**Hand-over note: camping cook pot with a cup for its lid**

The customer runs a chain of outdoor shops and wants a cook set for one or two backpackers. It is a tall pot whose lid is a deep cup. Both go on the flame, and often two people hold one vessel each. They plan on 100,000 sets a year.

What they need:

- The pot holds at least 1 litre to the brim, the cup at least 0.6 litre.
- Packed, the set fits a pocket 155 mm across and 180 mm high, and weighs no more than 300 g.
- A 230 g gas canister, 110 mm across and 95 mm high, travels inside.
- Each vessel stands on small gas stoves, whose crossed arms span about 100 mm.
- Each can be lifted, full, in one bare hand straight after boiling. It must carry one and a half times its water without a lasting bend. The hand needs at least 80 mm of reach from the wall.
- Whatever the hand holds stays where it is put, in the pack and in use.
- The pot pours in a narrow stream.
- The lid comes off with one hand and never holds pressure.
- Nothing leaks. The inside stands acid food and scrubbing.

The buyer's price leaves us a works cost of about 5 euros a set.

On our side, we are a sheet-metal and wire shop. We mould no rubber or plastic, so anything of that kind is bought in. Assembly is by hand, and we can give a set three minutes at most.

# The design

**What the hand and the pocket ask**

The pot will hold a little over its litre. At 1.15 litres the water weighs 11.3 N, so one and a half times that is 17 N. For a 0.68 litre cup the figure is 10 N. The hard case is the open grip: the load hangs at the vessel's axis and the hand is well outside the wall.

An 80 mm grip fixed to a 120 mm body needs 200 mm, and the pocket gives 155 mm. So the grip must fold or come off.

**How wide is the pot?**

The canister sets the smallest body and the pocket the largest. The mouth and beak add 17 mm to the body's diameter, and fastenings stand 1.6 mm into the bore.

| Body | Result |
|---|---|
| 114 mm | About 110 mm clear past the fastenings: no room for a dent |
| 120 mm | 116 mm clear, 137 mm over rim and beak: chosen |
| 140 mm | 157 mm over rim and beak: too wide for the pocket |

Both vessels get the 120 mm body. One wall radius then serves both brackets, and one rivet serves everywhere.

**Which metal for the shells?**

The two shells have 875 cm² of sheet. At 0.8 mm in aluminium that is 875 × 0.08 × 2.73 = 191 g. Everything else adds 79 g, of which 12 g is the bag that the set packs in.

- Aluminium at 1.0 mm adds 48 g and brings the set to 318 g, over the limit.
- Stainless steel at 0.4 mm weighs 276 g in the shells alone.
- Titanium at 0.4 mm saves about 33 g, but its sheet is far too dear for a 5 euro set.

So it is aluminium 3003-H14, 0.8 mm, hard anodised against acid and scouring. Half-hard sheet matters because drawing hardly works the floor, which would otherwise stay soft and dent.

**A grip that packs flat**

| Option | Verdict |
|---|---|
| Loose gripper | Lightest, but two people holding two vessels need two, and a lost one strands a hot pot |
| One folding loop | Swings sideways on its upright hinge unless a latch is added |
| Two folding loops | Each stops the other, and the hand holds them together: chosen |

Each vessel carries two bowed wire loops on one bracket. Folded, they follow the wall in opposite directions and reach a radius of 66.5 mm, inside the rim's 67.8 mm. Open, their bows meet back to back. The pot's hinges are 50 mm apart, so hinges and meeting point form a triangle that cannot swing. The pot's loops swing 162 degrees, the cup's 146.

**A hinge without a pin**

A pin in each hinge would add four pieces and four more operations by hand. Instead, each loop ends in two stubs that point at each other. They turn in a raised channel of the bracket, which is open at its back and closed by the vessel's wall. The channel leaves 3.1 mm for 2.8 mm wire.

With the pot's handles open, each hinge takes 8.5 N at 56 mm, or 0.48 Nm. Over the 23 mm channel that is a pair of forces of about 21 N. The cup's channel is 15 mm long, and its smaller load gives just under 20 N.

If the hand holds the extreme tip, 148 mm from the pot's axis, each loop sees 8.5 × 148 = 1,260 Nmm. Were one leg to take it all in bending, the stress would be 1,260 / 2.16 = 580 MPa. Soft stainless wire would stay bent; spring-hard wire, good for well over 1,000 MPa, has room for that. The spring also does a second job. The free wire is bent 5 degrees further at both bends of its tip, so the fitted legs pinch the channel's ends, with an estimated 8 to 10 N. In the same plane as the load, this adds up to 10 × 91 / 2.16 = 420 MPa at the tip, about 1,000 MPa in all. The wire's proof stress and each leg's true share of the load must therefore be worked out before release.

That pinch holds the handles where they are put, because the channel's ends are cams. The pot's bracket has a notch about 0.65 mm deep in each end, where the open leg lies. The cup's has a lug about 1.45 mm high on one end of each channel. The ramps stay under 20 degrees, so that dry wire can climb them.

**Lid, steam and beak**

A cup that fits over the pot's outside would need a larger body, and its condensate would run down onto the stove. So the pot's mouth widens instead. A step leads out to a collar of 128.4 mm bore, and the cup's rolled lip, 127.2 mm across, drops in with 1.2 mm of play and rests on the curved ledge. Condensate runs back into the pot. Nothing seals or latches. In the pack, a drawstring bag keeps the lid on: 0.14 m² of polyester at 70 g/m² and 2 g of cord, about 12 g.

The beak takes 30 degrees of the rim, a quarter turn from the bracket. The collar leans out there by up to 33 degrees, and the edge dips about 1 mm, so water gathers there when the wrist rolls.

**Fixing steel to a thin wall**

Steel strip cannot be spot-welded to aluminium sheet, so the brackets are riveted: three rivets on the pot, four on the cup. The pot's tipping moment is 17 × 56.2 = 955 Nmm. Taken about the bracket's lower edge at its waist, 8.5 mm below the middle rivet, it pulls with 112 N. One 4 mm shank taking all of it would see 112 / 12.6 = 9 MPa. Soft aluminium is therefore strong enough, and it upsets without crushing the wall.

The rivets sit below the water line, where acid food would attack a bare tail. So their heads lie inside, and their tails are upset outside, on the bracket. The rivets are hard anodised beforehand, held by their shanks so that the heads are coated all over. This costs one more anodising batch.

**Making 100,000 sets**

Press tools pay at this number.

| Piece | Material | Process | What it asks of the shape |
|---|---|---|---|
| Pot | 3003-H14, 0.8 mm | Three draws, trim, pierce, roll the rim, push out the beak, hard anodise | One thickness; drawn radii over two thicknesses; holes pierced after drawing |
| Cup | the same | Two draws, trim, pierce, roll the lip, hard anodise | The same |
| Brackets, 2 | Stainless 304, 0.6 mm | Progressive die, tumbled | Channels open toward the wall, with splayed sides |
| Handles, 4 | Stainless spring wire 301, 2.8 mm | CNC wire former, ends chamfered | Straights and round bends only |
| Rivets, 7 | Aluminium 5052 | Cold headed, hard anodised, set at assembly | A head that forms in one blow |
| Sleeves, 4 | Silicone tube 2.5 × 4.5 mm, 230 °C | Bought, cut to length | One even wall |
| Bag | Polyester, 70 g/m², with a drawstring | Bought | Room for the set with its handles folded |

The pot's blank is about 258 mm for a 119 mm shell, a ratio of 2.2, hence three light draws. The cup's ratio is 1.78, hence two.

The sleeves start 36 mm of wire away from the pot's channels and 21 mm from the cup's, clear of the hottest part while the handles are open. Folded, they lie on the wall above the flame. Whether they stay under 230 °C there has to be measured; if not, the set needs a marking to open the handles before lighting the stove.

**Order of assembly**

1. Anodise the pierced shells and the rivets first; steel must not enter the bath.
2. Lay the bare bracket on the wall, put the rivets through from inside and upset their tails outside, while a horn inside backs the heads.
3. Push a sleeve onto each wire.
4. Spread each handle and let its stubs spring into the channel.
5. Fold the handles and put the cup on the pot, upside down.
6. Slip the set into its bag.

**Check against the brief**

| Target | Verdict |
|---|---|
| 1 litre and 0.6 litre | Met: about 1.15 and 0.68 |
| Pocket 155 × 180 mm | Met: 137 × 161 mm with the handles against the wall; 145 mm across with one pot handle 11 degrees ajar, as drawn. The bag's gathered mouth has 19 mm of height to spare |
| 300 g | Met: 258 g, and 270 g with the bag |
| Canister 110 × 95 mm | Met: 116 mm clear past the rivets, and the cup gives height to spare |
| Stands on stove arms | Met: both flat floors are 96 mm across. The hard case is an empty cup with its handles open: its centre of mass lies about 29 mm out, and the floor's edge between two arms 48 × 0.71 = 34 mm. That takes the pot's 12 mm floor corner; one of 19 mm would save about 3 g, but put the edge at 41 × 0.71 = 29 mm, where the cup may tip |
| A grip for each vessel, 80 mm reach | Met: 90 and 88 mm from the wall to the tip's outside |
| 1.5 times the water | To be tested with handles open; the strip is estimated at 120 MPa |
| Bare hand after boiling | To be tested |
| Handles stay put | To be tested |
| Narrow stream | To be tested |
| Lid free, no pressure | Met: loose, with 1.2 mm of play |
| No leaks; acid and scrubbing | To be tested, above all the coat on the rivets' heads after setting; their tails lie outside, away from the food |
| 5 euros | Not costed; aluminium, pinless hinges, one rivet and cut tube serve it, while the rivets' coat and the bag add to it |
| Three minutes of assembly | To be tested |
| No moulding in house | Met: the tube is bought |

Some weak spots stay open. The 0.8 mm wall has little to spare against dents, and it takes the rivets' pull locally: its bending round a head at 112 N is still to be calculated, and wider heads are the remedy if it yields. The rivets sit below the water line, and setting them may crack the coat on their heads. So the coat has to be tested after setting, with acid food and scouring. The cup's stubs are short: toward the lug, only 6 mm lies in the plain channel. If one springs out under load, the cup's bracket must become wider than 15 mm and the stubs longer. The lid is held by its weight alone, so the packed set depends on its bag, which the model leaves out and which has to be added to it.

design.py (build123d, millimetres) builds the pieces and their assembly, and ends with product, the parts list, where each made piece names the folder of its shop programs. Its other words: bodies: what moves as one, the first standing still; joins: how the copies of a body hold; joints: a tree, each at 0 in the pose drawn; after: joints that move first; loose: taken away before the rest moves; stops: copies that meet at the end of a range; order: each copy with the way it comes from, and how far; show: about six seconds of the product at work; set: formed after fitting; carries: the load of its use; yearly: how many are made in a year; spec: the ratings, loads, sizes and flows of such a product.

FILE: design.py
"""Camping cook set: a drawn pot, a cup that is its lid, and a pair of folding wire handles on each."""
from math import acos, atan2, cos, degrees, hypot, radians, sin, sqrt, tan
from types import SimpleNamespace

from build123d import *


# Shells
BODY_R = 60  # a 110 mm canister passes the rivet heads
WALL = 0.8
STEP_Z, STEP_ANGLE = 94.5, 52  # the step is the ledge that seats the cup
STEP_R, LEDGE_R = 2.5, 5
COLLAR_R = 65
BEAD_Z, BEAD_R = 104.5, 1.8
BEAD_CURL, LIP_CURL = 295, 345  # both rims close on their wall and hide the cut edge
SPOUT_ARC, SPOUT_LEANS = 30, (0, 2, 6, 11, 18, 26, 33)  # the collar's lean, in even steps from its side to the beak
SPOUT_AT = -90  # a quarter turn from the brackets, which face +x
CUP_HEIGHT = 63.5  # its mouth lies inside the collar
FLARE_R, LIP_R = 2.8, 1.6  # the cup's rolled lip

# Handles and brackets
WIRE_D, SLEEVE_D = 2.8, 4.7  # tube of 2.5 x 4.5, as stretched over the wire
STUB_BEND_R, BOW_R = 2.8, 56
STUB_CHAMFER = 0.3
STRIP = 0.6
CHANNEL_D, CHANNEL_DRAFT, FOOT_R = 3.1, 40, 0.9
WAIST, SHOULDER, EAR_NOSE = 17, 3.6, 8  # of the pot's bracket; the shoulder is measured from the hinge
# The channels' ends are cams: a handle climbs over a crest as it swings, and seats both folded and open.
# Their ramps stay under 20 degrees along the wire's way, so that a dry wire climbs them
CREST, NOTCH_AT, NOTCH_DEPTH = 1.2, 1.5, 0.7  # pot, from the hinge: the notch lies where the open leg crosses the end
LUG, LUG_FOOT = 1.5, 9  # cup: the crest is a lug on one end
CAM_R = 1

# Rivets
RIVET_D = 4
HEAD_D, HEAD_H, HEAD_EDGE_R = 8, 1.6, 0.7  # inside the vessel
TAIL_D, TAIL_H, TAIL_EDGE_R = 6, 2, 0.9  # upset on the bracket

# Degrees that a free handle is bent further than it sits. PINCH, at both bends of the tip: the legs grip the channel's
# ends with 8 to 10 N and cant the stubs across their play, which gives the hinge its friction.
# SPLAY, at one leg's bow: the free stubs pass each other 5 mm apart, so that a sleeve can be pushed on.
PINCH, SPLAY = 5, 7

# hinge, ear and rivet_angles: degrees from the bracket's middle. width: the bracket's, at its channels.
# A leg runs for reach, turns by bow and runs for reach again; legs: half their spread at these three corners.
# bare: the wire between hinge and sleeve. ajar: degrees that each handle stands off the wall.
# shift: how far a lug moves the handle along its hinge. stub: the length inside the channel.
POT = SimpleNamespace(
    name="Pot", corner=12, bracket_z=75.5, width=23, hinge=24, ear=39, rivet_angles=(-33, 0, 33),
    reach=63.5, bow=88, legs=(13.4, 11.3, 7.5), tip_r=6, bare=36, ajar=(11, 0), shift=0,
    stub=8)
CUP = SimpleNamespace(
    name="Cup", corner=12, bracket_z=39, width=15, hinge=17, ear=33, rivet_angles=(-27, -6.5, 6.5, 27),
    reach=59, bow=84, legs=(9.6, 9.5, 7), tip_r=7, bare=21, ajar=(1, 2), shift=0.5,
    stub=6.5)

BORE_R = BODY_R - WALL
PLATE_R = BODY_R + STRIP
HINGE_R = BODY_R + CHANNEL_D / 2
CROWN_R = PLATE_R + CHANNEL_D
LEDGE_Z = STEP_Z + (COLLAR_R - BODY_R) / tan(radians(STEP_ANGLE))
COLLAR_Z = LEDGE_Z + LEDGE_R * tan(radians(STEP_ANGLE / 2))
SEAT_Z = COLLAR_Z - LIP_R - sqrt((LEDGE_R - WALL - LIP_R) ** 2 - (BORE_R + FLARE_R - COLLAR_R + LEDGE_R) ** 2)
POT.place = Location()
CUP.place = Location((0, 0, SEAT_Z + CUP_HEIGHT), (180, 0, 0))


def sheet_section(skin):
    """The section of a shell, from the line of its outer skin."""
    with BuildSketch() as section:
        with BuildLine():
            offset(skin, WALL, side=Side.LEFT)
        make_face()
    return section.sketch


def rivet_places(vessel, z):
    """On the inside of the wall, pointing out through it."""
    return [Rot(Z=angle) * Location(Plane.YZ.offset(BORE_R)) * Pos(Y=z) for angle in vessel.rivet_angles]


def pot_section():
    """Floor, wall and ledge, up to the foot of the collar."""
    with BuildLine() as skin:
        FilletPolyline((0, 0), (BODY_R, 0), (BODY_R, STEP_Z), (COLLAR_R, LEDGE_Z), (COLLAR_R, BEAD_Z),
                       radius=(POT.corner, STEP_R, LEDGE_R))
    return split(sheet_section(skin.wire()), Plane.ZX.offset(COLLAR_Z), Keep.BOTTOM)


def rim_section(lean):
    """The pot's collar and bead, leaning outward from the collar's foot."""
    foot = Vector(COLLAR_R, COLLAR_Z)
    with BuildSketch() as section:
        with BuildLine():
            collar = PolarLine(foot, BEAD_Z - COLLAR_Z, 90 - lean)
            inner = JernArc(collar @ 1, collar % 1, BEAD_R - WALL, -BEAD_CURL)
            outer = JernArc(collar @ 1 + Vector(-WALL, 0).rotate(Axis.Z, -lean), collar % 1, BEAD_R, -BEAD_CURL)
            Line(inner @ 1, outer @ 1)
            Polyline(outer @ 0, foot - (WALL, 0), foot)
        make_face()
    return section.face()


def cup_section(flange=0):
    """Floor, wall and rolled lip; with a flange, as it is before the lip is rolled."""
    with BuildLine() as skin:
        wall = FilletPolyline((0, 0), (BODY_R, 0), (BODY_R, CUP_HEIGHT - FLARE_R), radius=CUP.corner)
        flare = JernArc(wall @ 1, wall % 1, FLARE_R - WALL, -90)
    wall, start = sheet_section(skin.wire()), flare @ 1
    with BuildSketch() as section:
        add(wall)
        with BuildLine():
            inner, outer = [PolarLine(start + (0, up), flange, 0) if flange else
                            JernArc(start + (0, up), (1, 0), LIP_R - WALL + up, 90 - LIP_CURL) for up in (0, WALL)]
            Line(inner @ 0, outer @ 0)
            Line(inner @ 1, outer @ 1)
        make_face()
    return section.sketch


def make_pot():
    start = Plane.XZ.rotated((0, 0, SPOUT_AT + SPOUT_ARC / 2))
    body, rim = start * pot_section(), start * rim_section(0)
    leans = SPOUT_LEANS + SPOUT_LEANS[-2::-1]
    spout = [Rot(Z=-SPOUT_ARC * n / (len(leans) - 1)) * (start * rim_section(lean)) for n, lean in enumerate(leans)]
    with BuildPart() as pot:
        revolve(body)
        revolve(rim, revolution_arc=360 - SPOUT_ARC)
        add(pot.part.fuse(loft(spout, mode=Mode.PRIVATE), tol=0.001), mode=Mode.REPLACE)
        with Locations(rivet_places(POT, POT.bracket_z)):
            Hole(RIVET_D / 2, 2 * WALL)
    return pot.part


def make_cup():
    section = Plane.XZ * cup_section()
    with BuildPart() as cup:
        revolve(section)
        with Locations(rivet_places(CUP, CUP.bracket_z)):
            Hole(RIVET_D / 2, 2 * WALL)
    return cup.part


def bracket_plan(vessel, depth):
    """The wall and both channels in plan, out to a depth in the strip: 0 is its back, STRIP its face."""
    crown = CHANNEL_D / 2 + depth
    apex = HINGE_R + crown / sin(radians(CHANNEL_DRAFT))
    foot = (apex - BORE_R) * tan(radians(CHANNEL_DRAFT))
    with BuildSketch() as plan:
        Circle(BODY_R + depth)
        with Locations(Rot(Z=-vessel.hinge), Rot(Z=vessel.hinge)):
            Polygon((BORE_R, -foot), (apex, 0), (BORE_R, foot), align=None)
        corners = plan.vertices().filter_by(lambda v: abs(v.Y) > foot).sort_by_distance((0, 0))
        fillet(corners[:4], FOOT_R + STRIP - depth)
        fillet(plan.vertices().sort_by_distance((0, 0))[-2:], crown)
        split(bisect_by=Plane.YZ.offset(BODY_R / 2))
    return plan.sketch


def bracket_ends(vessel):
    """A bracket's middle and its ear's tip, from the hinge, as seen square to the channel."""
    return -PLATE_R * sin(radians(vessel.hinge)), PLATE_R * sin(radians(vessel.ear - vessel.hinge))


def pot_outline():
    """Half the pot's bracket: waist, notch and tapering ear."""
    (middle, tip), edge = bracket_ends(POT), POT.width / 2
    with BuildSketch() as outline:
        with BuildLine():
            Line((middle, 0), (middle, WAIST / 2))
            TangentArc((middle, WAIST / 2), (-SHOULDER, edge), tangent=(1, 0))
            Polyline((-SHOULDER, edge), (-NOTCH_AT, edge - NOTCH_DEPTH), (CREST, edge))
            Bezier((CREST, edge), (tip, EAR_NOSE), (tip, 0))
            mirror(about=Plane.XZ)
        make_face()
        fillet(outline.vertices().filter_by_position(Axis.X, -SHOULDER, CREST), CAM_R)
    return outline.sketch


def cup_outline():
    """Half the cup's bracket: a straight strip, a lug toward the mouth and a round ear."""
    (middle, tip), edge = bracket_ends(CUP), CUP.width / 2
    with BuildSketch() as outline:
        with BuildLine():
            FilletPolyline((middle, edge), (-LUG_FOOT / 2, edge), (0, edge + LUG), (LUG_FOOT / 2, edge), (tip - edge, edge),
                           radius=CAM_R)
            ThreePointArc((tip - edge, edge), (tip, 0), (tip - edge, -edge))
            Polyline((tip - edge, -edge), (middle, -edge), (middle, edge))
        make_face()
    return outline.sketch


def bracket(vessel, outline):
    """One half is cut to its outline, square to its channel; the other half mirrors it."""
    section = bracket_plan(vessel, STRIP) - bracket_plan(vessel, 0)
    with BuildPart() as strip:
        extrude(section, vessel.width, both=True)
        with BuildSketch(Plane.YZ.rotated((0, 0, vessel.hinge))):
            add(outline)
        extrude(amount=2 * CROWN_R, mode=Mode.INTERSECT)
        split(bisect_by=Plane.ZX)
        mirror(about=Plane.ZX)
        with Locations(rivet_places(vessel, 0)):
            Hole(RIVET_D / 2, 2 * WALL)
    return strip.part


def make_pot_bracket():
    return bracket(POT, pot_outline())


def make_cup_bracket():
    return bracket(CUP, cup_outline())


def wire_path(vessel):
    """A handle's centre line, from its hinge along x: stub, bowed leg, tip, and the same way back."""
    hinge, bow, tip = vessel.legs
    corner = Vector(vessel.reach, 0, bow).rotate(Axis.Z, -vessel.bow / 2)
    half = [(0, 0, vessel.width / 2 - vessel.stub), (0, 0, hinge), corner, (2 * corner.X, 0, tip)]
    radii = [STUB_BEND_R, BOW_R, vessel.tip_r]
    with BuildLine() as path:
        FilletPolyline(half + [(x, y, -z) for x, y, z in half[::-1]], radius=radii + radii[::-1])
    return path.wire()


def handle(vessel):
    path = wire_path(vessel)
    with BuildPart() as wire:
        with BuildSketch(path ^ 0):
            Circle(WIRE_D / 2)
        sweep(path=path)
        chamfer(wire.faces().filter_by(GeomType.PLANE).edges(), STUB_CHAMFER)
    return wire.part


def sleeve(vessel):
    """Silicone tube, as stretched over the wire."""
    path = wire_path(vessel)
    start = (vessel.stub + vessel.bare) / path.length
    covered = path.trim(start, 1 - start)
    with BuildPart() as tube:
        with BuildSketch(covered ^ 0):
            Circle(SLEEVE_D / 2)
            Circle(WIRE_D / 2, mode=Mode.SUBTRACT)
        sweep(path=covered)
    return tube.part


def make_pot_handle():
    return handle(POT)


def make_cup_handle():
    return handle(CUP)


def make_pot_sleeve():
    return sleeve(POT)


def make_cup_sleeve():
    return sleeve(CUP)


def make_rivet():
    """As set: the shank fills its holes, and head and tail are bedded on the curved sheets."""
    with BuildPart() as rivet:
        with BuildSketch(Plane.XY.offset(WALL)):
            Circle(TAIL_D / 2)
        extrude(amount=STRIP + TAIL_H)
        fillet(rivet.edges().sort_by(Axis.Z)[-1], TAIL_EDGE_R)
        with BuildSketch(Plane.XY.offset(WALL)):
            Circle(HEAD_D / 2)
        extrude(amount=-WALL - HEAD_H)
        fillet(rivet.edges().sort_by(Axis.Z)[0], HEAD_EDGE_R)
        with BuildSketch(Plane.XZ):
            with Locations((0, -BORE_R)):
                Circle(PLATE_R)
                Circle(BORE_R, mode=Mode.SUBTRACT)
        extrude(amount=HEAD_D, both=True, mode=Mode.SUBTRACT)
        with Locations((0, 0, WALL)):
            Cylinder(RIVET_D / 2, 2 * (WALL + STRIP))
    return rivet.part


def folded_angle(vessel):
    """Between a handle's chord and the radius through its hinge, when the handle's tip lies on the wall."""
    chord, tip = 2 * vessel.reach * cos(radians(vessel.bow / 2)), BODY_R + SLEEVE_D / 2
    return degrees(acos((tip**2 - chord**2 - HINGE_R**2) / (2 * chord * HINGE_R)))


def open_angle(vessel):
    """The same when the two sleeves meet in front of the bracket."""
    straight = vessel.reach - BOW_R * tan(radians(vessel.bow / 2))
    across = BOW_R + SLEEVE_D / 2 - HINGE_R * sin(radians(vessel.hinge))
    return degrees(atan2(straight, BOW_R) - acos(across / hypot(straight, BOW_R))) - vessel.hinge + vessel.bow / 2


def bracket_place(vessel):
    return vessel.place * Pos(Z=vessel.bracket_z)


def handle_places(vessel):
    """Both handles are one wire form; the first is turned over."""
    seat, hinge = bracket_place(vessel) * Pos(Z=vessel.shift), Rot(Z=vessel.hinge) * Pos(X=HINGE_R)
    return [seat * Rot(X=flip) * hinge * Rot(Z=folded_angle(vessel) - ajar) for flip, ajar in zip((180, 0), vessel.ajar)]


def hinges(vessel):
    """A handle that swings alone goes on until its bare legs meet the wall."""
    swing = folded_angle(vessel) - vessel.bow / 2 + 90 + degrees(acos((BODY_R + WIRE_D / 2) / HINGE_R))
    return [{"name": f"{vessel.name} hinge {n}", "type": "hinge", "on": vessel.name, "moves": f"{vessel.name} grip {n}",
             "at": place.position, "axis": -place.z_axis.direction, "range": [-ajar, round(swing - ajar, 1)],
             "holds_by": [f"{vessel.name} handle-{n}", f"{vessel.name} bracket-1"]}
            for n, place, ajar in zip((1, 2), handle_places(vessel), vessel.ajar)]


def stops(vessel):
    return [{"joint": joint["name"], "at": end, "between": [f"{vessel.name} {piece}-{n}", f"{vessel.name}-1"]}
            for n, joint in enumerate(hinges(vessel), 1) for end, piece in zip(joint["range"], ("sleeve", "handle"))]


def opened(vessel):
    swing = folded_angle(vessel) - open_angle(vessel)
    return {f"{vessel.name} hinge {n}": round(swing - ajar, 1) for n, ajar in zip((1, 2), vessel.ajar)}


def fitting(vessel, rivets):
    """Rivets from inside hold the bare bracket; then each sleeved handle is spread and sprung into its channel."""
    steps = [{"put": [f"{vessel.name}-1"]}, {"put": [f"{vessel.name} bracket-1"], "from": [1, 0, 0], "travel": 30}]
    steps += [{"put": [copy], "from": -(vessel.place * place).z_axis.direction, "travel": 15}
              for copy, place in zip(rivets, rivet_places(vessel, vessel.bracket_z))]
    for n, place in zip((1, 2), handle_places(vessel)):
        wire, tube = f"{vessel.name} handle-{n}", f"{vessel.name} sleeve-{n}"
        steps += [{"group": f"sleeved {wire}", "steps": [{"put": [wire]}, {"put": [tube], "along": wire}]},
                  {"put": [f"@sleeved {wire}"], "from": -place.y_axis.direction, "travel": 100}]
    return steps


if __name__ == "__main__":
    rivet = make_rivet()
    pot_handle, pot_sleeve = make_pot_handle(), make_pot_sleeve()
    cup_handle, cup_sleeve = make_cup_handle(), make_cup_sleeve()
    assembly = Compound(children=[
        POT.place * make_pot(),  # Pot-1
        bracket_place(POT) * make_pot_bracket(),  # Pot bracket-1
        *[place * pot_handle for place in handle_places(POT)],  # Pot handle
        *[place * pot_sleeve for place in handle_places(POT)],  # Pot sleeve
        CUP.place * make_cup(),  # Cup-1
        bracket_place(CUP) * make_cup_bracket(),  # Cup bracket-1
        *[place * cup_handle for place in handle_places(CUP)],  # Cup handle
        *[place * cup_sleeve for place in handle_places(CUP)],  # Cup sleeve
        *[bracket_place(vessel) * place * rivet for vessel in (POT, CUP) for place in rivet_places(vessel, 0)],  # Rivet
    ])

RIVETS = {"Pot": [f"Rivet-{n}" for n in (1, 2, 3)], "Cup": [f"Rivet-{n}" for n in (4, 5, 6, 7)]}
# Half-hard sheet, in light draws: the floors, which a draw hardly works, then resist dents
SHELL = {"material": "aluminium 3003-H14", "finish": "#585858 hard anodised aluminium"}
STEEL = {"material": "stainless steel 304", "finish": "stainless steel"}
# Spring wire 1.4310 to EN 10270-3, whose wrapping test bends it round its own diameter, as the stubs are
SPRING_WIRE = {"material": "stainless spring steel 301", "finish": "stainless steel", "flexible": True}
# Anodised before setting: the heads face the food
RIVET_WIRE = {"material": "aluminium 5052-H32", "finish": "#585858 hard anodised aluminium"}
SILICONE = {"material": "silicone", "finish": "#f0442a silicone"}
LIFT = 60
product = {
    "name": "Camping cook pot with cup lid",
    "yearly": 100000,
    "pieces": {
        "Pot": {"folder": "pot", **SHELL},
        "Cup": {"folder": "cup", **SHELL},
        "Pot bracket": {"folder": "pot_bracket", **STEEL},
        "Cup bracket": {"folder": "cup_bracket", **STEEL},
        "Pot handle": {"folder": "pot_handle", **SPRING_WIRE},
        "Cup handle": {"folder": "cup_handle", **SPRING_WIRE},
        "Pot sleeve": {"bought": "silicone tube 2.5 x 4.5, 150 long, 230 C", **SILICONE},
        "Cup sleeve": {"bought": "silicone tube 2.5 x 4.5, 167 long, 230 C", **SILICONE},
        "Rivet": {"folder": "rivet", **RIVET_WIRE, "set": True},
    },
    "bodies": {
        **{name: [f"{name}-1", f"{name} bracket-1", *rivets] for name, rivets in RIVETS.items()},
        **{f"{name} grip {n}": [f"{name} handle-{n}", f"{name} sleeve-{n}"] for name in RIVETS for n in (1, 2)},
    },
    "joins": [[copy, piece, "stake"] for name, rivets in RIVETS.items() for copy in rivets
              for piece in (f"{name}-1", f"{name} bracket-1")],
    "joints": [
        # The cup only lies on the ledge; the hand that lifts it off turns it over
        {"name": "lid", "type": "turn-slide", "on": "Pot", "moves": "Cup", "at": [0, 0, SEAT_Z + CUP_HEIGHT / 2],
         "axis": [0, 0, 1], "about": [1, 0, 0], "range": [0, LIFT], "after": {"lid.slide": LIFT}, "loose": True},
        *hinges(POT),
        *hinges(CUP),
    ],
    # Opened together, two handles stop each other, sleeve on sleeve, before their far stops
    "stops": [*stops(POT), *stops(CUP)],
    "order": [*fitting(POT, RIVETS["Pot"]), {"group": "lid", "steps": fitting(CUP, RIVETS["Cup"])},
              {"put": ["@lid"], "from": [0, 0, 1], "travel": LIFT}],
    "show": [
        {"move": opened(POT) | opened(CUP), "seconds": 1.6},
        {"move": {"lid.slide": LIFT}, "seconds": 0.8},
        {"move": {"lid.turn": 180}, "seconds": 1.2},
        {"move": {"lid.turn": 0}, "seconds": 1},
        {"move": {"lid.slide": 0}, "seconds": 0.7},
        {"move": dict.fromkeys(opened(POT) | opened(CUP), 0), "seconds": 1.2},
    ],
    "carries": [{"on": ["Pot-1"], "newtons": 17}],
    "spec": {"size": [None, None, 161], "grams": 258,
             "loads": [{"on": f"{vessel.name} handle-{n}", "newtons": lifted / 2, "way": [0, 0, 1],
                        "at": (place * Pos(wire_path(vessel) @ 0.3)).position}
                       for vessel, lifted in ((POT, 17), (CUP, 10)) for n, place in enumerate(handle_places(vessel), 1)]},
}
